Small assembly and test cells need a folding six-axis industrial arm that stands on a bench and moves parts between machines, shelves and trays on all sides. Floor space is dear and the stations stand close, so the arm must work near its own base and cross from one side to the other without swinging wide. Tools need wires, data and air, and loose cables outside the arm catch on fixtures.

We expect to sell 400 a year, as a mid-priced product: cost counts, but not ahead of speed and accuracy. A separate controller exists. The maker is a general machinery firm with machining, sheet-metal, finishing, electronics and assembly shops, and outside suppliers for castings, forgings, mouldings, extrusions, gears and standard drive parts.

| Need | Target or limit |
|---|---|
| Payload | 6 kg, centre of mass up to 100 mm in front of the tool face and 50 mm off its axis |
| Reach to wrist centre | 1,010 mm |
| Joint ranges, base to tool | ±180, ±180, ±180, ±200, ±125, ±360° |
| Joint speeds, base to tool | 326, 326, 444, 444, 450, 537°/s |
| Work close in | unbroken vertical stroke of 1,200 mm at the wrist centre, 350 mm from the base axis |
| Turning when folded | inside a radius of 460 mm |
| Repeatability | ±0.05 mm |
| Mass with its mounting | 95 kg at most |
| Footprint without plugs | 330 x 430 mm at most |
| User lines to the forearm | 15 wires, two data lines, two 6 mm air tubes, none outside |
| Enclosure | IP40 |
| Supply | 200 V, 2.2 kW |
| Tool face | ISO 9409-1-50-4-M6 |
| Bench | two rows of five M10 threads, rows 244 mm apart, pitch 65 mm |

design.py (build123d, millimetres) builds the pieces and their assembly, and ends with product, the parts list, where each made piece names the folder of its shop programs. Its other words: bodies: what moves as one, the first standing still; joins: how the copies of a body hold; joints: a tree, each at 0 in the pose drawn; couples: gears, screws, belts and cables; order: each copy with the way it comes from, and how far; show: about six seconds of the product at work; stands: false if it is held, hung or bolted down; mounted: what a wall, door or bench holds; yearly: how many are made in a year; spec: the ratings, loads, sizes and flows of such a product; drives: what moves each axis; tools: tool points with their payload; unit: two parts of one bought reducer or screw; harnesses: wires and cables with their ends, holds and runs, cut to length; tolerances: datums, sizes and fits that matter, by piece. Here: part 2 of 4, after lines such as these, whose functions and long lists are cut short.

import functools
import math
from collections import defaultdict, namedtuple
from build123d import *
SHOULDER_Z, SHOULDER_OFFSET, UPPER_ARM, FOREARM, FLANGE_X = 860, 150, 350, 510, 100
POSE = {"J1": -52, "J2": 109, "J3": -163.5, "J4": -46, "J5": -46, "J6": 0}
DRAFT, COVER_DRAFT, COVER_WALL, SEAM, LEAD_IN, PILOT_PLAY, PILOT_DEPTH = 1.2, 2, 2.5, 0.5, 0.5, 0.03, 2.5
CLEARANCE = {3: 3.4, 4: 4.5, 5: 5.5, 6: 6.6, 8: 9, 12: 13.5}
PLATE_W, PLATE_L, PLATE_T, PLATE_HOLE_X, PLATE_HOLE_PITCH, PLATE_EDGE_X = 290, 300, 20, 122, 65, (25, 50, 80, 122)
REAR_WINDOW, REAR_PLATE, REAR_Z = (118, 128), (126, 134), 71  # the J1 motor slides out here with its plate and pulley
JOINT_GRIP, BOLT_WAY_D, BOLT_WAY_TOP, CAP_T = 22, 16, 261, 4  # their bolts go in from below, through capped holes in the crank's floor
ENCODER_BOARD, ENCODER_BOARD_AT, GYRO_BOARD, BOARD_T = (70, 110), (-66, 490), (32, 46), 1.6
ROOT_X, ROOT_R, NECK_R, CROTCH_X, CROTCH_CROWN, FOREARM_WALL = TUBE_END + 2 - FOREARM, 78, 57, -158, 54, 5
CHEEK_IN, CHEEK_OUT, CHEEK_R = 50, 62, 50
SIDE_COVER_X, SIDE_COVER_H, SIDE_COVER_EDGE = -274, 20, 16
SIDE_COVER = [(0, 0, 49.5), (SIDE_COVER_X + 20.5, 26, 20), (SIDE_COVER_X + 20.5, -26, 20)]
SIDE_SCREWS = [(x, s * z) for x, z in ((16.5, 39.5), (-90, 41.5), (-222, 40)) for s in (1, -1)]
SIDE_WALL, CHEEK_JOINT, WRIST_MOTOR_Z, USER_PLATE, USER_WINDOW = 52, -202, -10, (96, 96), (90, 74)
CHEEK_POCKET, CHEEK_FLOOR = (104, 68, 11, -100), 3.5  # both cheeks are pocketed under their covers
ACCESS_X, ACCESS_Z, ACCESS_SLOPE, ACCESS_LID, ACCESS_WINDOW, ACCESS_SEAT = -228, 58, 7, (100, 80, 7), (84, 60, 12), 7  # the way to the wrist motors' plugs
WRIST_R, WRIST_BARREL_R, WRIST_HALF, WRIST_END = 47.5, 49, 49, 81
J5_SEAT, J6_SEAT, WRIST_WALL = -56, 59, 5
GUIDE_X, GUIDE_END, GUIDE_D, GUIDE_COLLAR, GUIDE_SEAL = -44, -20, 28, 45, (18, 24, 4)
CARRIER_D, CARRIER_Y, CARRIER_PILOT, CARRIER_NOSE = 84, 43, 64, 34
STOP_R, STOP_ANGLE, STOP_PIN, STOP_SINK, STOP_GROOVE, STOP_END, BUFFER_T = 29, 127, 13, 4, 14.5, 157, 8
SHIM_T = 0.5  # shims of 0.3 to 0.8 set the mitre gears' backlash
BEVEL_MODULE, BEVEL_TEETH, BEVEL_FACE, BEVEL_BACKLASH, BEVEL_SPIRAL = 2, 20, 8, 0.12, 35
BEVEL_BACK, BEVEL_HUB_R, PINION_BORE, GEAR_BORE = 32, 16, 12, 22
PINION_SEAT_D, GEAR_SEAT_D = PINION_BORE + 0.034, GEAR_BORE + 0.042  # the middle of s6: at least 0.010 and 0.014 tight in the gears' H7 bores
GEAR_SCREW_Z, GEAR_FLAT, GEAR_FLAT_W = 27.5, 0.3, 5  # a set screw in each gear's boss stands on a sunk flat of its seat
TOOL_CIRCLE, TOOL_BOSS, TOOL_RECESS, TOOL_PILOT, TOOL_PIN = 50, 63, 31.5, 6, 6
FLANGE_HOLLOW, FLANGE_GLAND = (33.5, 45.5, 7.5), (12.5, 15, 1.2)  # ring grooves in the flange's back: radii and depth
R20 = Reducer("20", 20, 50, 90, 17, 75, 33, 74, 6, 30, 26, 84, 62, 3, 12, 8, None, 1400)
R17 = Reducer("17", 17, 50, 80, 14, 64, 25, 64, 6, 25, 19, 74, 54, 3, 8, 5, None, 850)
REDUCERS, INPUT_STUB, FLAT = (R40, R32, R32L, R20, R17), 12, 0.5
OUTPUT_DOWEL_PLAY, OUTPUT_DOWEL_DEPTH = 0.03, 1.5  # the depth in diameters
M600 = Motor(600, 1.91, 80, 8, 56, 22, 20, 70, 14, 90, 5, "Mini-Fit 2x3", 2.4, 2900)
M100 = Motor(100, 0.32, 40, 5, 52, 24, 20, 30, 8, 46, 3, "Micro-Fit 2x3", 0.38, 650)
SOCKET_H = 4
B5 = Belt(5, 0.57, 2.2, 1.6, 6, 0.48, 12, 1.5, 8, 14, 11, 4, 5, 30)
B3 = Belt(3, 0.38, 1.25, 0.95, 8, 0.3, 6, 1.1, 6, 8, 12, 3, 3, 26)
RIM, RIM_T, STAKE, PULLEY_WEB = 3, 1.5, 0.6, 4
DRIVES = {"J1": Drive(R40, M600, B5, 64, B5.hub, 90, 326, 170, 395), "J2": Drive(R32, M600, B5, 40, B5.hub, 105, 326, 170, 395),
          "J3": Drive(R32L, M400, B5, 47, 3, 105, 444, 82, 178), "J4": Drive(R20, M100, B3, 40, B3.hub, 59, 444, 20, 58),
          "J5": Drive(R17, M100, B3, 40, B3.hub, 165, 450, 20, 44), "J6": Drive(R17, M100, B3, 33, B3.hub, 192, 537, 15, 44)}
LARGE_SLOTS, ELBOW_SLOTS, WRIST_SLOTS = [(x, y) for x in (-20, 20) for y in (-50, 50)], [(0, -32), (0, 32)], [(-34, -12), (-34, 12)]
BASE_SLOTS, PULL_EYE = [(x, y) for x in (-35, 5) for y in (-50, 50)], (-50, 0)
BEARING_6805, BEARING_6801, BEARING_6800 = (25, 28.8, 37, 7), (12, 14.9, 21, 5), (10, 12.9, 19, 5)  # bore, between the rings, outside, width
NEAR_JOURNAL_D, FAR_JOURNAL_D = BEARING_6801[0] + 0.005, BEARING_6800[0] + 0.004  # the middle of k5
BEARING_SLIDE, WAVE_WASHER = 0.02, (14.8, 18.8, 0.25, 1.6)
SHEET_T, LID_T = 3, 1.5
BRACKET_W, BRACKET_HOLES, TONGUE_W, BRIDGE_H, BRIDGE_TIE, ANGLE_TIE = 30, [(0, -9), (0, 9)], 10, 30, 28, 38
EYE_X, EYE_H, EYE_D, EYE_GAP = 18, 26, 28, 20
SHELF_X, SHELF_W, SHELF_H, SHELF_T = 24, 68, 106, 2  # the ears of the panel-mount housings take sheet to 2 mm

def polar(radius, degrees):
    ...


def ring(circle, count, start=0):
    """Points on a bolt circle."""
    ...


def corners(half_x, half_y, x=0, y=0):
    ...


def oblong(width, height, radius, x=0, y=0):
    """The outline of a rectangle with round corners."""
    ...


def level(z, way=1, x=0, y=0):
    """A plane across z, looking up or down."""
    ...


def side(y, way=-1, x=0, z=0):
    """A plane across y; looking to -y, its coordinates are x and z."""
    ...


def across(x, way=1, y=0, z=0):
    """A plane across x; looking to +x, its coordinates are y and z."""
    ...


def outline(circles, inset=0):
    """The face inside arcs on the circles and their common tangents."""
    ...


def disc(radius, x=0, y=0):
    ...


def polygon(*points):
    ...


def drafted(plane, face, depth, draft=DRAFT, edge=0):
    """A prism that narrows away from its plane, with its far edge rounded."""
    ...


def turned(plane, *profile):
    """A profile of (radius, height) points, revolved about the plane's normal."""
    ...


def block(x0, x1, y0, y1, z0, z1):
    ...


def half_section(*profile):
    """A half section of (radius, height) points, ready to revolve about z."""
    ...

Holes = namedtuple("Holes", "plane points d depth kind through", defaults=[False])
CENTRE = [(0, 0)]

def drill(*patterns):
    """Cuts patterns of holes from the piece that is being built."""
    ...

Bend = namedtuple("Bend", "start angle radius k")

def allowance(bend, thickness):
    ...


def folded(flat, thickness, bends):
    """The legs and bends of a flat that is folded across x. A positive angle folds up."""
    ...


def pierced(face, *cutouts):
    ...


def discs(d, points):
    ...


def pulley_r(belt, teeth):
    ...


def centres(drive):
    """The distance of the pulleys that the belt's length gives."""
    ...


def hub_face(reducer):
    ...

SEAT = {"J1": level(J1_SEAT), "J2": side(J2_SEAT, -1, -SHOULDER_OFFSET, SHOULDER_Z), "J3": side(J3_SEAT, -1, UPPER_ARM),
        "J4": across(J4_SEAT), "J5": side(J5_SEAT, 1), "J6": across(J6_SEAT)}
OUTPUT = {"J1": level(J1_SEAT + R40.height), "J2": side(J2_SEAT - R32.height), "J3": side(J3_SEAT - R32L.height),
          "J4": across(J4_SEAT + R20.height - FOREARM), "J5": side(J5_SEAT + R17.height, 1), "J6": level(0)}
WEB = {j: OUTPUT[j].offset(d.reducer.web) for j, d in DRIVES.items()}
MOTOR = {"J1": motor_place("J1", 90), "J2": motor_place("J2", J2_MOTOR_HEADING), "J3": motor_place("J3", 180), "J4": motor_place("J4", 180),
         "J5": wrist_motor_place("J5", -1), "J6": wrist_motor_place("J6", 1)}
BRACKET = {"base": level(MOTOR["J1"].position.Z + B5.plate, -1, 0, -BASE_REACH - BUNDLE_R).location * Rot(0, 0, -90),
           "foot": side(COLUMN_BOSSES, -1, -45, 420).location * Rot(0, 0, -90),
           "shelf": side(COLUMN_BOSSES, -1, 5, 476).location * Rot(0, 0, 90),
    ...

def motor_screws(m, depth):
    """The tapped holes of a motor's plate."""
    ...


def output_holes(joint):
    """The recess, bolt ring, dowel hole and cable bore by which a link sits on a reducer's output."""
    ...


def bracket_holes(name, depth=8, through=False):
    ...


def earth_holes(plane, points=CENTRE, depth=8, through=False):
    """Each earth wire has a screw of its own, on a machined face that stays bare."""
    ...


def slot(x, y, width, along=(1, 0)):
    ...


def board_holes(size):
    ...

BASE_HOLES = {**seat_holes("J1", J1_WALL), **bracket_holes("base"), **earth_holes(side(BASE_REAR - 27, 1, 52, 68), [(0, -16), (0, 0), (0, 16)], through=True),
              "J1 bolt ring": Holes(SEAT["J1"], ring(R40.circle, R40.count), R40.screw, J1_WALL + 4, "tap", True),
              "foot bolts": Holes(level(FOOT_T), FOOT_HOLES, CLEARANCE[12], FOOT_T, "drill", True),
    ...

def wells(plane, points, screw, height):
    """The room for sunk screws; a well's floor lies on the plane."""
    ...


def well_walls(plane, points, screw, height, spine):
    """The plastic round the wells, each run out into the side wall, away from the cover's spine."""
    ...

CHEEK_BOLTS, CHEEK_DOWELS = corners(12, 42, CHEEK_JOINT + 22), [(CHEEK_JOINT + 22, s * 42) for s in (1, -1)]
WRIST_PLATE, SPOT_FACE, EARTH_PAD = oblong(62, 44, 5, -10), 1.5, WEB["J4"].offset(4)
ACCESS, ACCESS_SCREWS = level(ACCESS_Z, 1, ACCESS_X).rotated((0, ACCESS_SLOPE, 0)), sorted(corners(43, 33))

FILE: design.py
FOREARM_HOLES = {**output_holes("J4"), **bracket_holes("forearm", 9), **earth_holes(EARTH_PAD, [polar(40, 35)]),
                 "earth face": Holes(EARTH_PAD.offset(SPOT_FACE), [(19.5, 11.5)], 50, SPOT_FACE, "sink"),
                 "J4 screw faces": Holes(WEB["J4"].offset(SPOT_FACE), ring(20, 6), 50, SPOT_FACE, "sink"),
                 "J5 recess": Holes(side(-CHEEK_IN, 1), CENTRE, R17.od + 0.6, -CHEEK_IN - J5_SEAT, "pocket"),
                 "J5 pilot bore": Holes(SEAT["J5"], CENTRE, R17.pilot_d, CHEEK_OUT + J5_SEAT, "seat", True),
                 "J5 bolt ring": Holes(side(-CHEEK_OUT), ring(R17.circle, R17.count), CLEARANCE[3], CHEEK_OUT + J5_SEAT, "drill", True),
                 "J5 motor plate": Holes(Plane(MOTOR["J5"]), WRIST_SLOTS, 4, MOTOR["J6"].position.Y - SIDE_WALL, "tap", True),
                 "J6 motor plate": Holes(Plane(MOTOR["J6"]), WRIST_SLOTS, 4, MOTOR["J6"].position.Y - SIDE_WALL, "tap", True),
                 "J5 cover": Holes(side(-CHEEK_OUT), SIDE_SCREWS, 3, 7, "tap"),
                 "J6 cover": Holes(side(CHEEK_OUT, 1), SIDE_SCREWS[4:], 3, 7, "tap"),
                 "cheek bolts": Holes(side(CHEEK_IN, 1), CHEEK_BOLTS, 5, 12, "tap"),
                 "cheek dowels": Holes(side(CHEEK_IN, 1), CHEEK_DOWELS, 3.99, 6, "ream"),
                 "lid": Holes(ACCESS, ACCESS_SCREWS[:3], 3, ACCESS_SEAT, "tap", True),
                 "lid, in the cheek's boss": Holes(ACCESS, ACCESS_SCREWS[3:], 3, ACCESS_SEAT, "tap"),
                 "user plate": Holes(across(CROTCH_X), corners(24, 43), 4, 8, "tap", True)}
CHEEK_HOLES = {"bearing seat": Holes(side(CHEEK_IN), CENTRE, BEARING_6805[2], BEARING_6805[3] + 2, "seat"),
               "shaft hole": Holes(side(CHEEK_IN), CENTRE, 33, CHEEK_OUT - CHEEK_IN, "pocket", True),
               "bolts": Holes(side(CHEEK_IN), CHEEK_BOLTS, CLEARANCE[5], CHEEK_OUT - CHEEK_IN, "drill", True),
               "dowel": Holes(side(CHEEK_IN), CHEEK_DOWELS[:1], 4, CHEEK_OUT - CHEEK_IN, "ream", True),
               "second dowel": Holes(side(CHEEK_IN), CHEEK_DOWELS[1:], 4.1, CHEEK_OUT - CHEEK_IN, "drill", True),
               "bolt heads": Holes(side(CHEEK_OUT, 1), CHEEK_BOLTS, 9.5, 6, "sink"),
               "J6 cover": Holes(side(CHEEK_OUT, 1), SIDE_SCREWS[:4], 3, 7, "tap")}


def forearm_section(x, inset):
    """Four arcs: a circle at the root, nearly flat above and below at the fork."""
    ease = lambda start, end: (t := min(max((x - start) / (end - start), 0), 1)) * t * (3 - 2 * t)
    y = CHEEK_OUT + 2
    low = math.sqrt(ROOT_R ** 2 - y * y)
    top = ROOT_R + (CROTCH_CROWN - ROOT_R) * ease(ROOT_X + 6, CROTCH_X) - inset
    z = low + (CHEEK_R + 0.5 - low) * ease(ROOT_X + 6, ROOT_X + 70) - 1.3 * inset
    points = [(y, z), (0, top), (-y, z), (-ROOT_R, 0), (-y, -z), (0, -top), (y, -z), (ROOT_R, 0), (y, z)]
    return across(x) * Face(Wire([Edge.make_three_point_arc(*points[k:k + 3]) for k in (0, 2, 4, 6)]))


def cheek_plan(start):
    return (outline([(0, 0, CHEEK_R), (start, 0, CHEEK_R)]) & polygon(*corners(200, 99, start + 200))).face()


def forearm_skin():
    """The forearm before its sides and its fork are cut."""
    rim = OUTPUT["J4"].offset(-PILOT_DEPTH)
    with BuildPart() as p:
        loft([forearm_section(ROOT_X + (CROTCH_X + 5 - ROOT_X) * k / 10, 0) for k in range(11)])
        fillet(p.faces().sort_by(Axis.X)[0].edges(), 8)
        add(block(CROTCH_X, 0, -99, -CHEEK_IN, -99, 99), mode=Mode.SUBTRACT)
        extrude(side(5 - CHEEK_IN) * cheek_plan(CROTCH_X), CHEEK_OUT - CHEEK_IN + 10)
        extrude(rim * disc(NECK_R), ROOT_X - rim.origin.X)
    return p.part


def forearm_cuts():
    """What is cut away, seen from above: both sides, the support cheek's seat and the fork."""
    return [polygon((SIDE_COVER_X, -99), (99, -99), (99, -CHEEK_OUT), (SIDE_COVER_X, -CHEEK_OUT)),
            *(polygon((x, y), (99, y), (99, 99), (x, 99)) for x, y in ((SIDE_COVER_X, CHEEK_OUT), (CHEEK_JOINT - SEAM, CHEEK_IN), (CROTCH_X, -CHEEK_IN)))]


def access_recess():
    return drafted(ACCESS, outline(oblong(*ACCESS_LID), -1.5), 20, -ACCESS_SLOPE - 2)


def forearm_room():
    start, end = ROOT_X + 6, CROTCH_X - 8
    with BuildPart() as p:
        loft([forearm_section(start + (end - start) * k / 8, FOREARM_WALL + 0.5) for k in range(9)])
        add(block(start - 1, end + 1, -SIDE_WALL, SIDE_WALL, -99, 99), mode=Mode.INTERSECT)
        add(block(CHEEK_JOINT - 6, end + 1, CHEEK_IN - 4, 99, -99, 99), mode=Mode.SUBTRACT)
        add([block(CHEEK_JOINT, end + 1, CHEEK_IN - 18, 99, *z) for z in ((36, 70), (-70, -36))], mode=Mode.SUBTRACT)
        extrude(ACCESS.offset(-ACCESS_SEAT) * polygon(*corners(ACCESS_LID[0], ACCESS_LID[1] / 2 + 7)), 40, mode=Mode.SUBTRACT)
        extrude(WEB["J4"].offset(SPOT_FACE) * disc(NECK_R - FOREARM_WALL), start - WEB["J4"].origin.X + 2)
        extrude(Plane(BRACKET["forearm"]) * outline(oblong(30, 32, 4, -10)), -6, mode=Mode.SUBTRACT)
        extrude(EARTH_PAD.offset(SPOT_FACE) * outline([(*polar(r, 35), 6) for r in (41.5, 60)]), -6, mode=Mode.SUBTRACT)
        extrude(OUTPUT["J4"] * disc(R20.shaft_d / 2), 12, both=True)
        extrude(across(CROTCH_X) * outline(oblong(*USER_WINDOW, 10)), 9, both=True)
        extrude(level(ACCESS_Z, 1, ACCESS_X) * outline(oblong(*ACCESS_WINDOW)), 16, both=True)
        for joint in ("J5", "J6"):
            extrude(Plane(MOTOR[joint]) * outline(oblong(48, 45, 3, -2.5)), 13, both=True)
    return p.part


def make_forearm():
    with BuildPart() as p:
        add(forearm_skin())
        for plan in forearm_cuts():
            extrude(plan, 99, both=True, mode=Mode.SUBTRACT)
        add([access_recess(), forearm_room()], mode=Mode.SUBTRACT)
        for joint in ("J5", "J6"):
            extrude(Plane(MOTOR[joint]) * outline(WRIST_PLATE, -2), 6, mode=Mode.SUBTRACT)
        extrude(side(-CHEEK_IN - CHEEK_FLOOR) * outline(oblong(*CHEEK_POCKET)), CHEEK_OUT - CHEEK_IN, mode=Mode.SUBTRACT)
        drill(*FOREARM_HOLES.values())
    return p.part


def forearm_lid_flat():
    return pierced(outline(oblong(*ACCESS_LID)), *discs(CLEARANCE[3], ACCESS_SCREWS))


def make_forearm_lid():
    with BuildPart() as p:
        extrude(forearm_lid_flat(), LID_T)
    return p.part


def stop_groove(inset=0):
    """The way of the J5 stop pin in the support cheek, with the room for a buffer at each end."""
    with BuildSketch() as way:
        SlotArc(Edge.make_three_point_arc(*(polar(STOP_R, a) for a in (-STOP_END, 0, STOP_END))), STOP_GROOVE - 2 * inset)
    return way.face()


def make_support_cheek():
    with BuildPart() as p:
        extrude(side(CHEEK_OUT) * cheek_plan(CHEEK_JOINT), CHEEK_OUT - CHEEK_IN)
        extrude(side(CHEEK_OUT) * outline(oblong(*CHEEK_POCKET)), CHEEK_OUT - CHEEK_IN - CHEEK_FLOOR, mode=Mode.SUBTRACT)
        extrude(side(CHEEK_OUT - CHEEK_FLOOR) * stop_groove(), CHEEK_OUT - CHEEK_IN, mode=Mode.SUBTRACT)
        drill(*CHEEK_HOLES.values())
    return p.part


def stop_buffer_flat():
    """It fills one end of the groove; the pin meets its flat face."""
    reach = Rot(0, 0, STOP_ANGLE + math.degrees(math.asin(STOP_PIN / 2 / STOP_R))) * polygon((0, 0), (2 * STOP_R, 0), polar(2 * STOP_R, 40))
    return (stop_groove(0.05) & reach).face()


def make_stop_buffer():
    with BuildPart() as p:
        extrude(stop_buffer_flat(), BUFFER_T, dir=(0, 0, 1))
    return p.part


def side_cover_sides():
    crown = lambda inset: drafted(Plane.XY, outline(SIDE_COVER, inset), SIDE_COVER_H - inset, COVER_DRAFT, SIDE_COVER_EDGE - inset)
    return crown(0).cut(*wells(Plane.XY, SIDE_SCREWS, 3, 24)), crown(COVER_WALL).cut(*well_walls(Plane.XY, SIDE_SCREWS, 3, 24, (SIDE_COVER_X, 0)))


def make_forearm_cover():
    outside, inside = side_cover_sides()
    with BuildPart() as p:
        add(outside)
        add(inside, mode=Mode.SUBTRACT)
    return p.part


# ================================================================ wrist
CARRIER_SCREWS, GUIDE_SCREWS = ring(CARRIER_D - 10, 6, 30), ring(GUIDE_COLLAR - 8, 2)
WRIST_HOLES = {"J5 skirt": Holes(side(-WRIST_HALF), CENTRE, R17.od + 4, WRIST_HALF + OUTPUT["J5"].origin.Y - PILOT_DEPTH, "pocket"),
               "J6 recess": Holes(across(WRIST_END), CENTRE, R17.od + 2, WRIST_END - J6_SEAT, "pocket"),
               **output_holes("J5"),
               "J6 pilot bore": Holes(SEAT["J6"], CENTRE, R17.pilot_d, R17.pilot + 1, "seat"),
               "J6 bolt ring": Holes(SEAT["J6"], ring(R17.circle, R17.count), 3, 7, "tap"),
               "carrier recess": Holes(side(WRIST_HALF, 1), CENTRE, CARRIER_D + 1, WRIST_HALF - CARRIER_Y + SHIM_T, "pocket"),
               "carrier pilot bore": Holes(side(CARRIER_Y - SHIM_T, 1), CENTRE, CARRIER_PILOT, 11 - SHIM_T, "seat", True),
               "carrier screws": Holes(side(CARRIER_Y - SHIM_T, 1), CARRIER_SCREWS, 3, 7, "tap"),
               "guide spot face": Holes(across(-WRIST_BARREL_R, -1), CENTRE, GUIDE_COLLAR + 1, WRIST_BARREL_R + GUIDE_X, "pocket"),
               "guide hole": Holes(across(GUIDE_X, -1), CENTRE, GUIDE_D, 7, "seat", True),
               "grease port": Holes(level(WRIST_R, 1, 22), CENTRE, 10, 8, "tap", True),
               "guide screws": Holes(across(GUIDE_X, -1), GUIDE_SCREWS, 3, 7, "tap", True)}
CARRIER_HOLES = {"screws": Holes(level(WRIST_HALF), CARRIER_SCREWS, CLEARANCE[3], WRIST_HALF - CARRIER_Y, "drill", True),
                 "screw heads": Holes(level(WRIST_HALF), CARRIER_SCREWS, 6, 3.5, "sink"),
                 "stop pin": Holes(level(WRIST_HALF), [(STOP_R, 0)], STOP_PIN, STOP_SINK, "sink"),
                 "stop screw": Holes(level(WRIST_HALF - STOP_SINK), [(STOP_R, 0)], 4, 6, "tap", True)}
NEAR_SHOULDER, FAR_SHOULDER = CARRIER_NOSE + BEARING_6801[3], CHEEK_OUT - BEARING_6800[3]
WASHER_SEAT, FLANGE_T = FAR_SHOULDER - WAVE_WASHER[3], FLANGE_X - J6_SEAT - R17.height
FLANGE_HOLES = {"output screws": Holes(level(FLANGE_T), ring(R17.out_circle, R17.count, 22.5), CLEARANCE[3], FLANGE_T, "drill", True),
                "screw heads": Holes(level(FLANGE_T), ring(R17.out_circle, R17.count, 22.5), 6, FLANGE_T - R17.web, "sink"),
                "output dowel": Holes(level(FLANGE_T), [(-R17.out_circle / 2, 0)], R17.screw + 0.1, FLANGE_T, "drill", True),
                "tool screws": Holes(level(FLANGE_T), ring(TOOL_CIRCLE, 4, 45), 6, FLANGE_T, "tap", True),
                "tool pin": Holes(level(FLANGE_T), [(TOOL_CIRCLE / 2, 0)], TOOL_PIN, FLANGE_T, "ream", True)}


def wrist_body(stock=0):
    with BuildPart() as p:
        extrude(side(0) * disc(WRIST_BARREL_R), WRIST_HALF + stock, both=True)
        extrude(across(0) * disc(WRIST_R), WRIST_END + stock)
    return p.part


def wrist_room():
    with BuildPart() as p:
        extrude(side(0) * disc(WRIST_BARREL_R - WRIST_WALL), WRIST_HALF, both=True)
        extrude(across(0) * disc(WRIST_R - 7), J6_SEAT - 14)
        add(block(GUIDE_X + 7, 99, WEB["J5"].origin.Y, CARRIER_Y - 11, -99, 99), mode=Mode.INTERSECT)
        extrude(side(0, 1) * disc(CARRIER_PILOT / 2 - 2), WRIST_HALF + 4)
        extrude(side(CARRIER_Y + 2, 1) * disc(CARRIER_D / 2 - 2), 8)
        extrude(side(0) * disc(R17.shaft_d / 2), WRIST_HALF)
        extrude(OUTPUT["J5"].offset(-PILOT_DEPTH - 2) * disc(R17.od / 2), -18)
        add(turned(across(0), (0, 36), (22, 36), (R17.pilot_d / 2 - 2, 44), (R17.pilot_d / 2 - 2, J6_SEAT + 2), (R17.od / 2 - 1, J6_SEAT + 2), (R17.od / 2 - 1, WRIST_END + 4), (0, WRIST_END + 4)))
    return p.part


def make_wrist_housing():
    with BuildPart() as p:
        add(wrist_body())
        add(wrist_room(), mode=Mode.SUBTRACT)
        drill(*WRIST_HOLES.values())
    return p.part


# Turned pieces are given as two runs of (radius, height) points, both from the lower end up: outside and bore.
def lathe_section(outside, bore):
    return half_section(*outside, *(bore[::-1] or [(0, outside[-1][1]), (0, outside[0][1])]))


def carrier_profile():
    """z along J5, from the wrist centre."""
    pilot, rim, journal = (CARRIER_PILOT - PILOT_PLAY) / 2, CARRIER_D / 2, (BEARING_6805[0] + 0.01) / 2
    near, far, bore = (BEARING_6801[2] + BEARING_SLIDE) / 2, (BEARING_6800[2] + BEARING_SLIDE) / 2, 7.5
    return ([(14.5, CARRIER_NOSE), (15, CARRIER_NOSE + 0.5), (15, CARRIER_Y - 4), (pilot - 0.5, CARRIER_Y - 4), (pilot, CARRIER_Y - 3.5), (pilot, CARRIER_Y), (rim, CARRIER_Y), (rim, WRIST_HALF),
             (14, WRIST_HALF), (14, CHEEK_IN + 1), (journal, CHEEK_IN + 1), (journal, CHEEK_OUT - 0.5), (journal - 0.5, CHEEK_OUT)],
            [(near + 0.3, CARRIER_NOSE), (near, CARRIER_NOSE + 0.3), (near, NEAR_SHOULDER), (9, NEAR_SHOULDER), (9, NEAR_SHOULDER + 1), (bore, NEAR_SHOULDER + 1),
             (bore, WASHER_SEAT), (far, WASHER_SEAT), (far, CHEEK_OUT - 0.3), (far + 0.3, CHEEK_OUT)])


def make_pinion_carrier():
    with BuildPart() as p:
        revolve(lathe_section(*carrier_profile()), Axis.Z)
        drill(*CARRIER_HOLES.values())
    return p.part


STOP_PIN_H, STOP_PIN_FLOOR = STOP_SINK + BUFFER_T, 6.5
STOP_PIN_HOLES = {"screw": Holes(level(STOP_PIN_H), CENTRE, CLEARANCE[4], STOP_PIN_H, "drill", True), "screw head": Holes(level(STOP_PIN_H), CENTRE, 8, STOP_PIN_H - STOP_PIN_FLOOR, "sink")}


def stop_pin_profile():
    """It stands in a pocket of the carrier, which takes the blow; a sunk screw keeps it there."""
    r = STOP_PIN / 2 - 0.02
    return [(r - 0.5, 0), (r, 0.5), (r, STOP_PIN_H - 0.5), (r - 0.5, STOP_PIN_H)], []


def make_stop_pin():
    with BuildPart() as p:
        revolve(lathe_section(*stop_pin_profile()), Axis.Z)
        drill(*STOP_PIN_HOLES.values())
    return p.part


def carrier_shim_flat():
    return pierced(disc(CARRIER_D / 2), disc(CARRIER_PILOT / 2 + 0.4), *discs(CLEARANCE[3] + 0.4, CARRIER_SCREWS))


def make_carrier_shim():
    with BuildPart() as p:
        extrude(carrier_shim_flat(), SHIM_T)
    return p.part


def flange_profile():
    rim, boss, recess, pilot, bore, step = WRIST_R, (TOOL_BOSS - 0.02) / 2, TOOL_RECESS / 2, R17.out_d / 2, R17.bore / 2 + 0.5, FLANGE_T - TOOL_PILOT
    return ([(rim - 0.5, -PILOT_DEPTH), (rim, 0.5 - PILOT_DEPTH), (rim, step - 1), (rim - 1, step), (boss, step), (boss, FLANGE_T - 0.5), (boss - 0.5, FLANGE_T)],
            [(pilot + 0.5, -PILOT_DEPTH), (pilot, 0.5 - PILOT_DEPTH), (pilot, 0), (bore, 0), (bore, step), (recess, step), (recess, FLANGE_T - 0.5), (recess + 0.5, FLANGE_T)])


def make_tool_flange():
    with BuildPart() as p:
        revolve(lathe_section(*flange_profile()), Axis.Z)
        for inner, outer, depth in (FLANGE_HOLLOW, FLANGE_GLAND):
            revolve(half_section((inner, -PILOT_DEPTH), (outer, -PILOT_DEPTH), (outer, depth), (inner, depth)), Axis.Z, mode=Mode.SUBTRACT)
        drill(*FLANGE_HOLES.values())
    return p.part


GUIDE_HOLES = {"screws": Holes(level(3), GUIDE_SCREWS, CLEARANCE[3], 3, "drill", True)}


def guide_profile():
    """It leads tool cables into the J6 sleeve, and carries the lip seal that shuts the gear room there; z = 0 under its collar."""
    r, end, (sleeve, seal, width) = GUIDE_D / 2 - 0.03, GUIDE_X - GUIDE_END, GUIDE_SEAL
    clear, bore = sleeve / 2 + 0.5, sleeve / 2 - 1.5
    return ([(r - 0.5, end), (r, end + 0.5), (r, 0), (GUIDE_COLLAR / 2, 0), (GUIDE_COLLAR / 2, 3)],
            [(seal / 2 + 0.4, end), (seal / 2, end + 0.4), (seal / 2, end + width), (clear, end + width), (clear, end + width + 2), (bore, end + width + 2), (bore, 1), (bore + 2, 3)])


def make_wrist_cable_guide():
    with BuildPart() as p:
        revolve(lathe_section(*guide_profile()), Axis.Z)
        drill(*GUIDE_HOLES.values())
    return p.part


# A bought pair of ground spiral mitre gears, which run at up to 9.6 m/s; the origin is the apex of the pitch cone
CONE = BEVEL_MODULE * BEVEL_TEETH / math.sqrt(2)
TOE = 1 - BEVEL_FACE / CONE
BEVEL_LEAD = round(math.tau * (CONE - BEVEL_FACE / 2) / math.tan(math.radians(BEVEL_SPIRAL)))


def on_cone(height, scale=1):
    """Radius and z of a point that stands so high over the pitch cone at the teeth's heel."""
    return scale * (CONE + height) / math.sqrt(2), scale * (CONE - height) / math.sqrt(2)


def tooth_gap(scale=1):
    """The corners of a gap between two teeth, from one tip through the root to the next: a 20 degree involute on the back cone."""
    involute = lambda a: math.tan(a) - a
    base, flank = CONE * math.cos(math.radians(20)), []
    for height in (h * BEVEL_MODULE for h in (1.2, 0.8, 0.4, 0, -0.4, -0.8, -1.3)):
        r = max(CONE + height, base)
        half = r * ((math.pi * BEVEL_MODULE / 2 + BEVEL_BACKLASH) / 2 / CONE - involute(math.radians(20)) + involute(math.acos(base / r)))
        radius, z = on_cone(height, scale)
        flank.append((radius, half * scale, z))
    return flank + [(x, -y, z) for x, y, z in flank[::-1]]


def gear_tap(bore):
    return Holes(across(BEVEL_HUB_R, 1, 0, GEAR_SCREW_Z), CENTRE, 4, BEVEL_HUB_R - bore / 2 + 0.5, "tap", True)


def make_mitre(bore, hand):
    tip, heel, toe = on_cone(BEVEL_MODULE), on_cone(-2 * BEVEL_MODULE), on_cone(BEVEL_MODULE, TOE)
    spiral = lambda scale: Rot(0, 0, hand * math.degrees(math.sqrt(2) * math.tan(math.radians(BEVEL_SPIRAL)) * math.log(scale)))
    gap = Solid.make_loft([spiral(s) * Wire.make_polygon(tooth_gap(s)) for s in (0.6, 0.72, 0.85, 1, 1.15)])
    with BuildPart() as p:
        revolve(half_section((bore / 2, toe[1]), toe, tip, (tip[0], tip[1] + 0.6), (heel[0] + 0.6, heel[1]), (BEVEL_HUB_R, heel[1]), (BEVEL_HUB_R, BEVEL_BACK), (bore / 2, BEVEL_BACK)), Axis.Z)
        with PolarLocations(0, BEVEL_TEETH):
            add(gap, mode=Mode.SUBTRACT)
        drill(gear_tap(bore))
    return p.part


GEAR_SEAT, PINION_END = math.ceil(on_cone(BEVEL_MODULE, TOE)[1]), -J5_SEAT - hub_face(R17) + B3.hub + B3.teeth
GEAR_END, GEAR_HUB_R, PULLEY_SEAT_R = J6_SEAT + hub_face(R17), 17, BEARING_6800[0] / 2 - 0.01
GEAR_HOLES = {a: Holes(Plane(Rot(0, 0, a) * across(GEAR_HUB_R, 1, 0, GEAR_END - 5).location), CENTRE, 4, 6, "tap", True) for a in (0, 90)}


def pinion_profile():
    """It steps down toward the pulley, so that each bearing is pressed over its own journal only, up to a shoulder."""
    seat, collar, near, far = PINION_SEAT_D / 2, 7.2, NEAR_JOURNAL_D / 2, FAR_JOURNAL_D / 2
    return [(seat - 0.3, GEAR_SEAT), (seat, GEAR_SEAT + 1), (seat, BEVEL_BACK), (collar, BEVEL_BACK), (collar, CARRIER_NOSE), (near, CARRIER_NOSE), (near, NEAR_SHOULDER),
            (near - 0.1, NEAR_SHOULDER + 1), (near - 0.1, FAR_SHOULDER), (far, FAR_SHOULDER), (far, CHEEK_OUT), (PULLEY_SEAT_R, CHEEK_OUT),
            (PULLEY_SEAT_R, PINION_END - 0.5), (PULLEY_SEAT_R - 0.5, PINION_END)], []


def gear_hub_profile():
    r, seat, stop = R17.shaft_d / 2, GEAR_SEAT_D / 2, GEAR_END + 1 - INPUT_STUB
    return ([(seat - 0.3, GEAR_SEAT), (seat, GEAR_SEAT + 1), (seat, BEVEL_BACK), (r, BEVEL_BACK), (r, stop - 2), (GEAR_HUB_R, stop - 2), (GEAR_HUB_R, GEAR_END - 0.5), (GEAR_HUB_R - 0.5, GEAR_END)],
            [(R17.bore / 2, GEAR_SEAT), (R17.bore / 2, stop), (r, stop), (r, GEAR_END - 0.5), (r + 0.5, GEAR_END)])


def gear_flat(bore):
    return across(bore / 2 - GEAR_FLAT, 1, 0, GEAR_SCREW_Z)


def cut_gear_flat(bore):
    extrude(gear_flat(bore) * polygon(*corners(bore / 2, GEAR_FLAT_W / 2)), 1, mode=Mode.SUBTRACT)


def make_pinion_shaft():
    with BuildPart() as p:
        revolve(lathe_section(*pinion_profile()), Axis.Z)
        add(block(BEARING_6800[0] / 2 - FLAT, 9, -9, 9, CHEEK_OUT + 1, PINION_END), mode=Mode.SUBTRACT)
        cut_gear_flat(PINION_BORE)
    return p.part


def make_gear_hub():
    with BuildPart() as p:
        revolve(lathe_section(*gear_hub_profile()), Axis.Z)
        cut_gear_flat(GEAR_BORE)
        drill(*GEAR_HOLES.values())
    return p.part


# ================================================================ pulleys, belts, motor plates, sleeves
# A pulley's hub starts at z = 0 and its teeth follow. On J1 to J3 it is bolted to the end of the reducer's shaft.
# The others have a set screw at +x on the shaft's flat, and a second one square to it.
Pulley = namedtuple("Pulley", "belt teeth hub hub_r shaft_d reducer rim nose", defaults=[None, False, False])

def input_pulley(joint):
    d = DRIVES[joint]
    return Pulley(d.belt, d.teeth, d.hub, math.floor(2 * (pulley_r(d.belt, d.teeth) + RIM)) / 2, d.reducer.shaft_d, d.reducer)


PULLEYS = {"Pulley 5M 64": input_pulley("J1"), "Pulley 5M 40": input_pulley("J2"), "Pulley 5M 47": input_pulley("J3"),
           "Pulley 3M 40 J4": input_pulley("J4"), "Pulley 3M 40 J5": input_pulley("J5"), "Pulley 3M 33": Pulley(B3, DRIVES["J6"].teeth, B3.hub, 12, BEARING_6800[0], nose=True),
           "Motor pulley 5M": Pulley(B5, B5.motor_teeth, B5.hub - 0.5, 16, M600.shaft_d, rim=True), "Motor pulley 3M": Pulley(B3, B3.motor_teeth, B3.hub + 1, 11, M100.shaft_d, rim=True)}


def bolted(pulley):
    return bool(pulley.reducer and pulley.reducer.end_screw)


def end_taps(r):
    """The threads in the end of a reducer's input shaft."""
    return Holes(level(-r.pilot - INPUT_STUB, -1), ring((r.shaft_d + r.bore) / 2, 6), r.end_screw, 2.5 * r.end_screw, "tap")


def pulley_bolts(u):
    return Holes(level(INPUT_STUB - 1 + PULLEY_WEB), end_taps(u.reducer).points, u.reducer.end_screw + 0.2, PULLEY_WEB, "drill", True)


def rim_seat(pulley):
    return math.floor(pulley_r(pulley.belt, pulley.teeth) - pulley.belt.depth - 1)


def pulley_profile(u):
    r, shaft, top, start = pulley_r(u.belt, u.teeth), u.shaft_d / 2, u.hub + u.belt.teeth, -u.nose
    flange = [(u.hub_r, u.hub)] if u.hub_r > r else [(u.hub_r, u.hub - 1), (round(r + RIM), u.hub - 1), (round(r + RIM), u.hub)]
    outside = [(6.2, start), (6.2, 0)] * u.nose + [(u.hub_r, 0), *flange, (r, u.hub), (r, top)] + [(rim_seat(u) + 0.01, top), (rim_seat(u) + 0.01, top + RIM_T)] * u.rim
    end = outside[-1][1]
    beyond = [(shaft, end)]
    if u.reducer:
        stop, bore = INPUT_STUB - 1, (u.reducer.bore + (-1 if bolted(u) else 1)) / 2
        heads = [(bore, stop + PULLEY_WEB), (shaft + 1.5, stop + PULLEY_WEB), (shaft + 1.5, end)]
        beyond = [(shaft, stop), (bore, stop), *(heads if bolted(u) else [(bore, end)])]
    return outside, [(shaft + 0.3, start), (shaft, start + 0.3), *beyond]


def set_screw_holes(u):
    """By their angle from the flat."""
    mouth = across(u.hub_r, 1, 0, (u.hub - (u.reducer is None)) / 2).location
    return {a: Holes(Plane(Rot(0, 0, a) * mouth), CENTRE, u.belt.set_screw, u.hub_r - u.shaft_d / 2 + 1, "tap", True) for a in (0, 90) if not bolted(u)}


def groove_flank(u):
    """One side of the groove at +x: its bottom, the ends of its straight flank, and the middle and the end of the tooth's rounded tip."""
    b, r = u.belt, pulley_r(u.belt, u.teeth)
    root, along, square = Vector(r - b.depth + b.root, 0), Vector(polar(1, b.flank)), Vector(polar(1, b.flank + 90))
    start = root + square * (b.root + b.tip)
    tip = start + along * (math.sqrt((r - b.tip) ** 2 - start.dot(square) ** 2) - start.dot(along))
    return Vector(r - b.depth, 0), root + square * b.root, tip - square * b.tip, tip + (tip.normalized() - square).normalized() * b.tip, tip.normalized() * r


def groove_section(u):
    bottom, low, high, middle, top = groove_flank(u)
    with BuildSketch() as groove:
        with BuildLine():
            RadiusArc(bottom, low, u.belt.root)
            Line(low, high)
            ThreePointArc(high, middle, top)
            Polyline(top, top + Vector(1, 0), (top.X + 1, 0))
            mirror(about=Plane.XZ)
        make_face()
    return groove.face()


def make_pulley(u, staked=True):
    groove, seat, end = groove_section(u), rim_seat(u), u.hub + u.belt.teeth + RIM_T
    with BuildPart() as p:
        revolve(lathe_section(*pulley_profile(u)), Axis.Z)
        with BuildSketch(level(u.hub)):
            with PolarLocations(0, u.teeth):
                add(groove)
        extrude(amount=u.belt.teeth, mode=Mode.SUBTRACT)
        drill(*[pulley_bolts(u)] if bolted(u) else set_screw_holes(u).values())
        if u.rim and staked:  # a ring punch spreads the spigot into the rim's countersink
            revolve(half_section((seat, end - STAKE), (seat + STAKE, end), (seat, end)), Axis.Z)
            revolve(half_section((seat - 2 * STAKE, end), (seat - 1.4 * STAKE, end - 0.9 * STAKE), (seat - 0.8 * STAKE, end)), Axis.Z, mode=Mode.SUBTRACT)
    return p.part


def rim_profile(u):
    r, seat = round(pulley_r(u.belt, u.teeth) + RIM), rim_seat(u)
    return [(r, 0), (r, RIM_T)], [(seat + 0.3, 0), (seat, 0.3), (seat, RIM_T - STAKE), (seat + STAKE, RIM_T)]


def make_pulley_rim(u):
    with BuildPart() as p:
        revolve(lathe_section(*rim_profile(u)), Axis.Z)
    return p.part


def make_belt(joint):
    """The driven pulley is at the origin, the motor's on +x. The teeth that lie in the pulleys are left out"""
    d = DRIVES[joint]
    wheels = [(0, 0, pulley_r(d.belt, d.teeth)), (centres(d), 0, pulley_r(d.belt, d.belt.motor_teeth))]
    with BuildPart() as p:
        with BuildSketch():
            add(outline(wheels, -d.belt.back))
            add(outline(wheels, -0.02), mode=Mode.SUBTRACT)
            for span in outline(wheels, -0.1).edges().filter_by(GeomType.LINE):
                places = [k * d.belt.pitch for k in range(3, int(span.length / d.belt.pitch) - 2)]
                comb = [(x + u * d.belt.root, v * d.belt.depth) for x in places for u, v in ((-1, 0), (-0.6, 0.9), (0.6, 0.9), (1, 0))]
                along = span % 0 if (span % 0).cross(Vector() - span @ 0).Z > 0 else -(span % 0)
                add(Plane(span @ 0.5, along, (0, 0, 1)).location * Pos(-span.length / 2, 0) * polygon((places[0], -0.3), (places[-1], -0.3), *comb[::-1]))
        extrude(amount=d.belt.width / 2, both=True)
    return p.part


BASE_PLATE_TAPS = Holes(level(0, -1), BASE_SLOTS, 5, B5.plate, "tap", True)


def motor_plate_flat(motor, edge, slots, screw, along=(1, 0)):
    return pierced(outline(edge), disc(motor.pilot_d / 2 + 0.1), *(slot(*at, CLEARANCE[screw], along) for at in slots))


def base_plate_flat():
    """A spring balance, hooked into its eye through the rear window, pulls the J1 belt taut."""
    front, back = BASE_SLOTS[2:], BASE_SLOTS[:2]
    edge = [(36, -34, 6), (36, 34, 6), (*front[1], 7), (*back[1], 7), (*PULL_EYE, 7), (*back[0], 7), (*front[0], 7)]
    return pierced(outline(edge), disc(M600.pilot_d / 2 + 0.1), disc(3, *PULL_EYE))


def large_plate_flat():
    return motor_plate_flat(M600, [(36, -34, 6), (36, 34, 6), (22, 50, 7), (-22, 50, 7), (-36, 34, 6), (-36, -34, 6), (-22, -50, 7), (22, -50, 7)], LARGE_SLOTS, 5)


def elbow_plate_flat():
    return motor_plate_flat(M100, [(17, -18, 4), (17, 18, 4), (2, 32, 6), (-2, 32, 6), (-17, 18, 4), (-17, -18, 4), (-2, -32, 6), (2, -32, 6)], ELBOW_SLOTS, 4)


def wrist_plate_flat():
    return motor_plate_flat(M100, WRIST_PLATE, WRIST_SLOTS, 4, (0, 1))


def make_motor_plate(flat, motor, belt, *taps):
    with BuildPart() as p:
        extrude(flat, belt.plate)
        drill(motor_screws(motor, belt.plate), *taps)
    return p.part


def sleeve_profile(joint):
    """A tube through a reducer's input shaft. Its collar is shut in between the output and the link; z = 0 on the output.
    At J6 it runs on through the gear room into the cable guide's seal."""
    d = DRIVES[joint]
    r = d.reducer
    end = GUIDE_END - GUIDE_SEAL[2] - 1 - J6_SEAT - r.height if joint == "J6" else hub_face(r) - d.hub - d.belt.teeth - 3 - r.height
    (gap, wall), collar = (1.5, 3) if d.belt is B5 else (0.5, 1 if joint == "J4" else 1.5), r.shaft_d / 2 + 5.9
    out = r.bore / 2 - gap
    spout = 12 * (joint == "J3")  # there the harness leaves aslant
    return ([(out - min(0.4, wall - 0.8), end), (out, end + 0.8), (out, -2), (collar, -2), (collar, 0)] + [(out + 1, 0), (out + 1, spout)] * bool(spout),
            [(out - min(1, wall - 0.4), end), (out - wall, end + wall), (out - wall, spout - wall), (out, spout)])


def make_cable_sleeve(joint):
    with BuildPart() as p:
        revolve(lathe_section(*sleeve_profile(joint)), Axis.Z)
    return p.part


# ================================================================ brackets and connector plates
def bracket_flat(shoulder, tie):
    """A foot with two holes, then a tongue whose head keeps the cable tie on."""
    w, t = BRACKET_W / 2, TONGUE_W / 2
    half = [(-7, w - 3), (-4, w), (shoulder - 6, w), (shoulder, t), (tie + 5, t), (tie + 6, t + 2), (tie + 10, t + 2)]
    return pierced(polygon(*[(x, -y) for x, y in half], *half[::-1]), *discs(CLEARANCE[4], BRACKET_HOLES))


def tie_bridge_flat():
    up = Bend(9, 90, SHEET_T, 0.38)
    over = Bend(up.start + allowance(up, SHEET_T) + BRIDGE_H - 4 * SHEET_T, -90, SHEET_T, 0.38)
    return bracket_flat(over.start - 8, over.start + allowance(over, SHEET_T) + BRIDGE_TIE - up.start - 3 * SHEET_T), [up, over]


def tie_angle_flat(reach, height=ANGLE_TIE):
    up = Bend(reach - 2 * SHEET_T, 90, SHEET_T, 0.38)
    tie = up.start + allowance(up, SHEET_T) + height - 2 * SHEET_T
    return bracket_flat(tie - 6, tie), [up]


def upright(reach, thickness=SHEET_T):
    """The bend of an eye or a shelf, and where the foot's underside would lie in the flat of its upright leg."""
    up = Bend(reach - 2 * thickness, 90, thickness, 0.38)
    return up, up.start + allowance(up, thickness) - 2 * thickness


def guide_eye_flat():
    """The harness goes in sideways through its gap. A slit bush then closes it, keeps the harness in its way, and lets it twist."""
    (up, zero), r = upright(EYE_X), EYE_D / 2 + 5
    gap = polygon(*corners(r, EYE_GAP / 2, zero + EYE_H + r))
    return pierced(outline([(-1, 6 - r, 6), (zero + EYE_H, 0, r), (-1, r - 6, 6)]), disc(EYE_D / 2, zero + EYE_H), gap, *discs(CLEARANCE[4], BRACKET_HOLES)), [up]


def make_bracket(flat, bends, *taps, thickness=SHEET_T):
    with BuildPart() as p:
        add(folded(flat, thickness, bends))
        drill(*taps)
    return p.part


# Flanged panel sockets: the body's width and height, its depth behind the panel's face, its shroud, the screws' distance,
# and the mouths (x, y, width, height, depth) on the inner side
Socket = namedtuple("Socket", "width height depth shroud screws mouths")
POWER, SIGNAL = Socket(64, 24, 16, 14, 74, [(0, 5, 52.4, 10.2, 9), (0, -6.5, 22.6, 7.6, 6)]), Socket(28, 12, 10, 8, 37, [(0, 0, 22.4, 5.6, 4.5)])
DSUB, DSUB_CUTOUT = Socket(27.5, 10.7, 12, 7, 33.3, [(0, 0, 18.4, 5.6, 4.5)]), (28.8, 11.4, 1)  # DA-15 to IEC 60807-3, held by its two jack posts
RJ45 = Socket(34, 17, 16, 14, 43, [(x, 0, 12, 7, 13) for x in (-8, 8)])
BASE_SOCKETS = {"Power socket": (POWER, 0, 32), "Signal socket": (SIGNAL, 24, 4), "User socket": (DSUB, -24, 4), "Data coupler": (RJ45, 0, -16)}
USER_SOCKETS = {"User socket": (DSUB, -10, 10.5), "Data coupler": (RJ45, 0, 27)}  # their cables pass over the J5 motor, beside its plugs
SHELF, SHELF_SOCKETS, SHELF_UNIONS = across(SHELF_X), {"Data coupler": (RJ45, 0, 31)}, [(-14, 59), (14, 59)]
# The base harness ends in four panel-mount housings of different kinds, whose ears snap into the relay shelf: their plug, its width and height, how deep it goes in, and their place
Pair = namedtuple("Pair", "plug width height depth at")
PAIRS = {"arm power": Pair("Mini-Fit 2x4", 18, 9.6, 9, (-16, 79)), "wrist power": Pair("Micro-Fit 2x6", 18.9, 6.9, 6, (-16, 97)),
         "arm brakes": Pair("Micro-Fit 2x7", 21.9, 6.9, 6, (16, 97)), "user": Pair("DF11 2x8", 18, 5, 4.5, (16, 79))}
PAIR_WALL, PAIR_EAR, PAIR_NOSE, PAIR_BACK = 1.2, 1.8, 9, 10
BASE_UNIONS, USER_UNIONS, UNION_D, UNION_DEPTH, UNION_NOSE, LAMP_DEPTH = [(-36, -38), (36, -38)], [(-35, 25), (35, 25)], 12, 16, 12, 14


def panel_cutouts(sockets, unions):
    cutouts = discs(UNION_D + 0.4, unions)
    for s, x, y in sockets.values():
        plain = outline(oblong(s.width + 0.6, s.height + 0.6, 1))
        cutouts.append(Pos(x, y) * (outline(oblong(*DSUB_CUTOUT)) + outline([(k * s.screws / 2, 0, 1.6) for k in (-1, 1)]) if s is DSUB else plain))
    return cutouts


def panel_flat(size, fixing, sockets, unions):
    return pierced(outline(oblong(*size, 5)), *panel_cutouts(sockets, unions), *discs(CLEARANCE[4], fixing.points))


def socket_screws(sockets, face=level(SHEET_T), posts=False, thickness=SHEET_T):
    """The screws of the flanged sockets, or the D-sub's jack posts."""
    return Holes(face, [(x + k * s.screws / 2, y) for s, x, y in sockets.values() if (s is DSUB) == posts for k in (-1, 1)], 3, thickness, "tap", True)


SHELF_TAPS = socket_screws(SHELF_SOCKETS, SHELF, thickness=SHELF_T)


def pair_cutout(pair, play=0.15):
    """Half the width over a panel housing's ears, and half its height."""
    return pair.width / 2 + PAIR_WALL + PAIR_EAR + play, pair.height / 2 + PAIR_WALL + play


def relay_shelf_flat():
    """It carries the housings, the data coupler and the air unions at which the two harnesses part."""
    up, zero = upright(SHELF_X, SHELF_T)
    windows = [polygon(*corners(*pair_cutout(pair), -pair.at[0], pair.at[1])) for pair in PAIRS.values()]
    cutouts = [Pos(zero, 0) * Rot(0, 0, -90) * c for c in panel_cutouts(SHELF_SOCKETS, SHELF_UNIONS) + windows]
    length = zero + SHELF_H + 7
    return pierced(outline(oblong(length, SHELF_W, 4, length / 2 - 7)), *cutouts, *discs(CLEARANCE[4], BRACKET_HOLES)), [up]


def connector_plate_flat():
    return panel_flat(REAR_PLATE, BASE_HOLES["connector plate"], BASE_SOCKETS, BASE_UNIONS)


def user_plate_flat():
    return panel_flat(USER_PLATE, FOREARM_HOLES["user plate"], USER_SOCKETS, USER_UNIONS)


def make_panel(flat, sockets):
    with BuildPart() as p:
        extrude(flat, SHEET_T)
        drill(socket_screws(sockets))
    return p.part


def make_board(size, pegs=()):
    with BuildPart() as p:
        with BuildSketch():
            Rectangle(*size)
            with Locations(*board_holes(size), *pegs):
                Circle(1.6, mode=Mode.SUBTRACT)
        extrude(amount=BOARD_T)
    return p.part


# ================================================================ bought units
def reducer_sizes(r):
    """Radii of input shaft, its bearings, the wave generator and the roller track; the rollers' height and half diagonal."""
    return r.shaft_d / 2, r.shaft_d / 2 + 4, round(r.size * 1.22), r.out_d / 2 - 2, r.flange / 2, r.size / 8


def rollers(r, play=0):
    _, _, _, track, z, h = reducer_sizes(r)
    return half_section((track - h - play, z), (track, z - h - play), (track + h + play, z), (track, z + h + play))


def output_taps(r):
    return Holes(level(r.height), ring(r.out_circle, r.count, 180 / r.count), r.screw, 2.4 * r.screw + 1, "tap")


def rear_taps(r):
    return Holes(level(0, -1), ring(r.circle, r.count, 180 / r.count) if r is R17 else [], r.screw, 8, "tap")


def make_flexspline(r):
    """The hat-shaped flexspline with the output bearing's outer ring and the input cover."""
    shaft, bearing, cam, track, _, _ = reducer_sizes(r)
    pilot, groove = (r.pilot_d - PILOT_PLAY) / 2, r.pilot_d / 2 + 0.3
    with BuildPart() as p:
        revolve(half_section((bearing, -r.pilot), (pilot - 0.5, -r.pilot), (pilot, 0.5 - r.pilot), (pilot, 0), (groove, 0), (groove, 1.2), (groove + 2, 1.2), (groove + 2, 0), (r.od / 2, 0),
                             (r.od / 2, r.flange), (track + 2, r.flange), (track + 2, r.flange - 2.5), (track + 0.3, r.flange - 2.5), (track + 0.3, 2), (cam + 1, 2), (cam + 1, r.flange + 3),
                             (cam + 0.2, r.flange + 3), (cam + 0.2, 0), (bearing, 0)), Axis.Z)
        revolve(rollers(r), Axis.Z, mode=Mode.SUBTRACT)
        drill(Holes(level(r.flange), ring(r.circle, r.count), CLEARANCE[r.screw], r.flange, "drill", True), *[rear_taps(r)] * (r is R17))
    return p.part


def make_circular_spline(r):
    """The rigid ring with the output bearing's inner ring and the output face."""
    shaft, bearing, cam, track, _, _ = reducer_sizes(r)
    out = (r.out_d - PILOT_PLAY) / 2
    with BuildPart() as p:
        revolve(half_section((cam + 1.3, 2.5), (track - 0.3, 2.5), (track - 0.3, r.flange + 0.5), (out, r.flange + 0.5), (out, r.height - 0.5), (out - 0.5, r.height), (bearing + 2, r.height),
                             (bearing + 2, r.height - 2), (bearing, r.height - 2), (bearing, r.flange + 4), (cam + 1.3, r.flange + 4)), Axis.Z)
        revolve(rollers(r, 0.05), Axis.Z, mode=Mode.SUBTRACT)
        drill(output_taps(r), Holes(level(r.height), [(-r.out_circle / 2, 0)], r.screw + OUTPUT_DOWEL_PLAY, OUTPUT_DOWEL_DEPTH * r.screw, "ream"))
    return p.part


def make_wave_generator(r):
    shaft, _, cam, _, _, _ = reducer_sizes(r)
    end, top, low, high = -r.pilot - INPUT_STUB, r.height - 3, 4.1 - r.pilot, r.height - 7.1
    with BuildPart() as p:
        revolve(half_section((r.bore / 2, end), (shaft - 0.01, end), (shaft - 0.01, low), (shaft + 1.5, low), (shaft + 1.5, r.flange / 2), (cam, r.flange / 2), (cam, r.flange + 3), (shaft + 1.5, r.flange + 3),
                             (shaft + 1.5, high), (shaft - 0.01, high), (shaft - 0.01, top), (r.bore / 2, top)), Axis.Z)
        if r.end_screw:
            drill(end_taps(r))
        else:
            add(block(shaft - FLAT, shaft, -9, 9, end, hub_face(r)), mode=Mode.SUBTRACT)
    return p.part


def make_crossed_rollers(r):
    with BuildPart() as p:
        revolve(rollers(r), Axis.Z)
    return p.part


def make_ring(bore, outside, width, edge=0):
    with BuildPart() as p:
        with BuildSketch():
            Circle(outside / 2)
            Circle(bore / 2, mode=Mode.SUBTRACT)
        extrude(amount=width)
        if edge:
            chamfer(p.edges().filter_by(GeomType.CIRCLE), edge)
    return p.part


def ball_track(bearing, play=0):
    """The ring that a deep-groove bearing's balls sweep."""
    bore, _, outside, width = bearing
    return Pos(0, 0, width / 2) * Solid.make_torus((bore + outside) / 4, (outside - bore) / 8 + play)


def make_inner_ring(bearing):
    with BuildPart() as p:
        add([make_ring(bearing[0], bearing[1], bearing[3], 0.3), ball_track(bearing)])  # with its balls
    return p.part


def make_outer_ring(bearing):
    with BuildPart() as p:
        add(make_ring(bearing[1] + 0.1, bearing[2], bearing[3], 0.3))
        add(ball_track(bearing, 0.05), mode=Mode.SUBTRACT)
    return p.part


def make_wave_washer(bore, outside, thickness, height):
    """Three waves, drawn 0.1 into the shoulder and into the ring that they press."""
    swing = (height - thickness) / 2 + 0.1
    rim = lambda d: Edge.make_spline([Vector(*polar(d / 2, a), swing * (1 + math.cos(math.radians(3 * a))) - 0.1) for a in range(0, 360, 15)], periodic=True)
    with BuildPart() as p:
        add(Solid.extrude(Face.make_surface_from_curves(rim(bore), rim(outside)), (0, 0, thickness)))
    return p.part


def make_input_bearing(r):
    return make_ring(r.shaft_d + 0.04, r.shaft_d + 8, 4)


def make_lip_seal(r):
    return make_ring(r.out_d - 4.6, r.out_d, 2.5)


def make_shaft_seal(shaft, outside, width):
    """Its lip, at +z, is drawn 0.15 into the shaft."""
    lip, r = shaft / 2 - 0.15, outside / 2 + 0.1
    with BuildPart() as p:
        revolve(half_section((lip + 0.8, 0), (r - 0.4, 0), (r, 0.4), (r, width), (r - 1, width), (r - 1, 1), (lip + 1.4, 1), (lip + 1.2, width), (lip + 0.5, width), (lip, width - 1)), Axis.Z)
    return p.part


def make_sealing_cap(bore):
    r = bore / 2 + 0.1
    with BuildPart() as p:
        revolve(half_section((0, 0), (r - 0.5, 0), (r, 0.5), (r, CAP_T), (r - 1.5, CAP_T), (r - 1.5, 1.5), (0, 1.5)), Axis.Z)
    return p.part


def make_o_ring(bore, cord=1.5):
    with BuildPart() as p:
        Torus((bore + cord) / 2, cord / 2)
    return p.part


def motor_case(m, inset=0, corner=0.1):
    """The body's section, fluted at its corners for the flange screws."""
    flutes = [outline([(x * k, y * k, 0.75 * m.screw + 1.2) for k in (1, 1.5)]) for x, y in ring(m.circle, 4, 45)]
    return pierced(outline(oblong(m.square - inset, m.square - inset, m.square * corner)), *flutes)


def motor_sockets(m):
    """The mouths of the power and the encoder socket."""
    return [across(-m.square / 2 - SOCKET_H, -1, 0, -z) for z in (m.stator + m.brake / 2, m.stator + m.brake + m.encoder / 2)]


def add_socket(mouth, width, height, depth):
    extrude(mouth * polygon(*corners(width / 2 + 1.5, height / 2 + 1.5)), -SOCKET_H - 4)
    extrude(mouth * polygon(*corners(width / 2, height / 2)), -depth, mode=Mode.SUBTRACT)


def make_stator(m):
    with BuildPart() as p:
        extrude(motor_case(m), -m.stator)
        extrude(outline(oblong(m.square, m.square, m.square / 10)), -m.flange)
        extrude(disc(m.pilot_d / 2), 2.5)
        extrude(level(-5) * disc(0.3 * m.square + 0.4), 9 - m.stator, mode=Mode.SUBTRACT)
        extrude(disc(m.shaft_d / 2 + 0.02), m.stator, both=True, mode=Mode.SUBTRACT)
        drill(Holes(level(0), ring(m.circle, 4, 45), CLEARANCE[m.screw], m.flange, "drill", True))
    return p.part


def make_rotor(m):
    belt = B5 if m.square > 40 else B3
    tip = belt.stand + belt.teeth + RIM_T
    with BuildPart() as p:
        extrude(level(tip) * disc(m.shaft_d / 2 - 0.01), -tip - m.stator - m.brake - 8)
        extrude(level(-5.1) * disc(0.3 * m.square), 9.2 - m.stator)  # magnets
        extrude(level(-m.stator - 2) * disc(0.35 * m.square), -3)  # brake disc
        extrude(level(-m.stator - m.brake - 6) * disc(14), -1)  # code disc
        add(block(m.shaft_d / 2 - FLAT, 9, -9, 9, 3, tip), mode=Mode.SUBTRACT)
    return p.part


def make_brake(m):
    with BuildPart() as p:
        extrude(level(-m.stator) * motor_case(m), -m.brake)
        add_socket(motor_sockets(m)[0], *((14.4, 10.2, 9) if m.square > 40 else (10.5, 7.5, 6)))
        extrude(level(-m.stator) * disc(0.35 * m.square + 1), -5.3, mode=Mode.SUBTRACT)
        extrude(level(-m.stator) * disc(m.shaft_d / 2 + 1), -m.brake, mode=Mode.SUBTRACT)
    return p.part


def make_encoder(m):
    back = level(-m.stator - m.brake)
    with BuildPart() as p:
        extrude(back * motor_case(m, 2, 0.25), -m.encoder)
        add_socket(motor_sockets(m)[1], 16.4, 5.1, 4.5)
        extrude(back * disc(16), 3 - m.encoder, mode=Mode.SUBTRACT)
    return p.part


def make_socket(s):
    shell = [(10, 1.7, 2.3), (-10, 1.7, 2.3), (-9.4, -1.7, 2.3), (9.4, -1.7, 2.3)] if s is DSUB else oblong(s.width, s.height, 1.5)
    with BuildPart() as p:
        extrude(outline(oblong(s.screws + 6, s.height + 2, 1)), 1.5)
        extrude(outline(oblong(s.width, s.height, 1.5)), -s.depth)
        extrude(outline(shell), s.shroud)
        for x, y, width, height, depth in s.mouths:
            extrude(level(-s.depth) * polygon(*corners(width / 2, height / 2, x, y)), depth, mode=Mode.SUBTRACT)
        if s is DSUB:
            drill(Holes(level(s.shroud), [(1.37 * k, 1.42 if k % 2 else -1.42) for k in range(-7, 8)], 1.1, 5, "drill"))
        else:
            for x, y, width, height, _ in s.mouths if s is RJ45 else [(0, 0, s.width - 3, s.height - 3, 0)]:
                extrude(level(s.shroud) * polygon(*corners(width / 2, height / 2, x, y)), 1 - s.shroud, mode=Mode.SUBTRACT)
        drill(Holes(level(1.5), [(-s.screws / 2, 0), (s.screws / 2, 0)], 3.2, 1.5, "drill", True))
    return p.part


def make_jack_post():
    """Its head takes the 4-40 jackscrew of the user's plug."""
    with BuildPart() as p:
        with BuildSketch():
            RegularPolygon(2.375, 6, major_radius=False, rotation=30)
        extrude(amount=5.5)
        extrude(disc(1.5), -8)
        extrude(level(5.5) * disc(1.42), -4, mode=Mode.SUBTRACT)
    return p.part


def make_eye_bush():
    """z = 0 under its head; it opens at a slit to go round the harness, and its barb snaps behind the sheet."""
    r, back = EYE_D / 2 - 0.1, -SHEET_T - 0.1
    with BuildPart() as p:
        revolve(half_section((r + 1.6, 1.6), (r - 0.6, 1.6), (r - 1.6, 0.6), (r - 1.6, back - 3), (r - 1, back - 4), (r - 0.3, back - 4), (r + 0.5, back - 1), (r + 0.5, back), (r, back), (r, 0), (r + 1.6, 0)), Axis.Z)
        with BuildSketch():
            with PolarLocations(r, 8):
                Rectangle(6, 1)
        extrude(amount=back - 4, mode=Mode.SUBTRACT)
        add(block(-0.5, 0.5, -EYE_D, 0, 0, 2), mode=Mode.SUBTRACT)
    return p.part


def make_panel_housing(pair):
    """z = 0 on the shelf's face. Its collar lies under the shelf, and the barbs of its two springy ears on it."""
    (w, h), under = pair_cutout(pair, 0), -SHELF_T - 0.1
    ear = polygon((w - 0.8, -PAIR_BACK), (w, -PAIR_BACK), (w, 0), (w + 0.6, 0), (w - 0.2, 3), (w - 0.8, 3))
    with BuildPart() as p:
        add(block(0, w - PAIR_EAR, -h, h, -PAIR_BACK, PAIR_NOSE))
        add(block(0, w - PAIR_EAR, -h - 1.2, h + 1.2, under - 1.5, under))
        add(block(0, w, -2.5, 2.5, -PAIR_BACK, 1.5 - PAIR_BACK))
        extrude(side(0) * ear, 2.5, both=True)
        mirror(about=Plane.YZ)
        extrude(level(PAIR_NOSE) * polygon(*corners(pair.width / 2 + 0.3, pair.height / 2 + 0.3)), -pair.depth, mode=Mode.SUBTRACT)
    return p.part


def make_air_union():
    with BuildPart() as p:
        with BuildSketch():
            RegularPolygon(7, 6, major_radius=False, rotation=30)
        extrude(amount=4)
        extrude(disc(UNION_D / 2), -UNION_DEPTH)
        extrude(disc(5.5), UNION_NOSE)
        extrude(disc(2), UNION_DEPTH, both=True, mode=Mode.SUBTRACT)
        extrude(level(2) * disc(3), 10, mode=Mode.SUBTRACT)
    return p.part


def make_nut(d, across_flats, height):
    with BuildPart() as p:
        with BuildSketch():
            RegularPolygon(across_flats / 2, 6, major_radius=False, rotation=30)
            Circle(d / 2, mode=Mode.SUBTRACT)
        extrude(amount=height)
    return p.part


def make_lamp():
    with BuildPart() as p:
        revolve(half_section((0, -LAMP_DEPTH), (5, -LAMP_DEPTH), (5, 0), (7, 0), (7, 2), (5.5, 2), (5, 6), (3, 8), (0, 8.5)), Axis.Z)
        extrude(level(-LAMP_DEPTH) * polygon(*corners(3.2, 2.55)), 4.5, mode=Mode.SUBTRACT)
    return p.part


KEY = {3: 2.5, 4: 3, 5: 4, 6: 5, 8: 6, 12: 10}


def key_socket(top, across_flats, depth):
    extrude(level(top) * polygon(*ring(across_flats / math.cos(math.radians(30)), 6)), -depth, mode=Mode.SUBTRACT)


def make_cap_screw(d, length):
    head = {3: 2.75, 4: 3.5, 5: 4.25, 6: 5, 8: 6.5, 12: 9}[d]
    with BuildPart() as p:
        revolve(half_section((0, -length), (d / 2 - 0.4, -length), (d / 2, 0.4 - length), (d / 2, 0), (head, 0), (head, 0.9 * d), (head - 0.09 * d, d), (0, d)), Axis.Z)
        key_socket(d, KEY[d], 0.55 * d)
    return p.part


def make_button_screw(d, length):
    with BuildPart() as p:
        revolve(half_section((0, -length), (d / 2 - 0.4, -length), (d / 2, 0.4 - length), (d / 2, 0), (0.95 * d, 0), (0.95 * d, 0.08 * d), (0.86 * d, 0.22 * d), (0.39 * d, 0.55 * d), (0, 0.55 * d)), Axis.Z)
        key_socket(0.55 * d, KEY[d] - 0.5, 0.33 * d)
    return p.part


def make_set_screw(d, length):
    with BuildPart() as p:
        revolve(half_section((0, -length), (0.38 * d, -length), (d / 2, 0.12 * d - length), (d / 2, 0), (0, 0)), Axis.Z)
        key_socket(0, d / 2, 0.39 * length)
    return p.part


def make_dowel(d, length):
    with BuildPart() as p:
        Cylinder(d / 2, length, align=(Align.CENTER, Align.CENTER, Align.MIN))
        chamfer(p.edges().filter_by(GeomType.CIRCLE), d / 10)
    return p.part


# ================================================================ where every copy stands, in the order of assembly
LINKS = ["base", "first link", "upper arm", "elbow", "forearm", "wrist", "flange"]
CARRIES, DRIVEN = dict(zip(DRIVES, LINKS)), dict(zip(DRIVES, LINKS[1:]))
MOTOR_LINK = {**CARRIES, "J6": "forearm"}
FRAME = {"base": Pos(0, 0, PLATE_T)}
FRAME["first link"] = FRAME["base"] * Rot(0, 0, POSE["J1"] + 90)
FRAME["upper arm"] = FRAME["first link"] * Pos(-SHOULDER_OFFSET, 0, SHOULDER_Z) * Rot(0, 90 - POSE["J2"], 0)
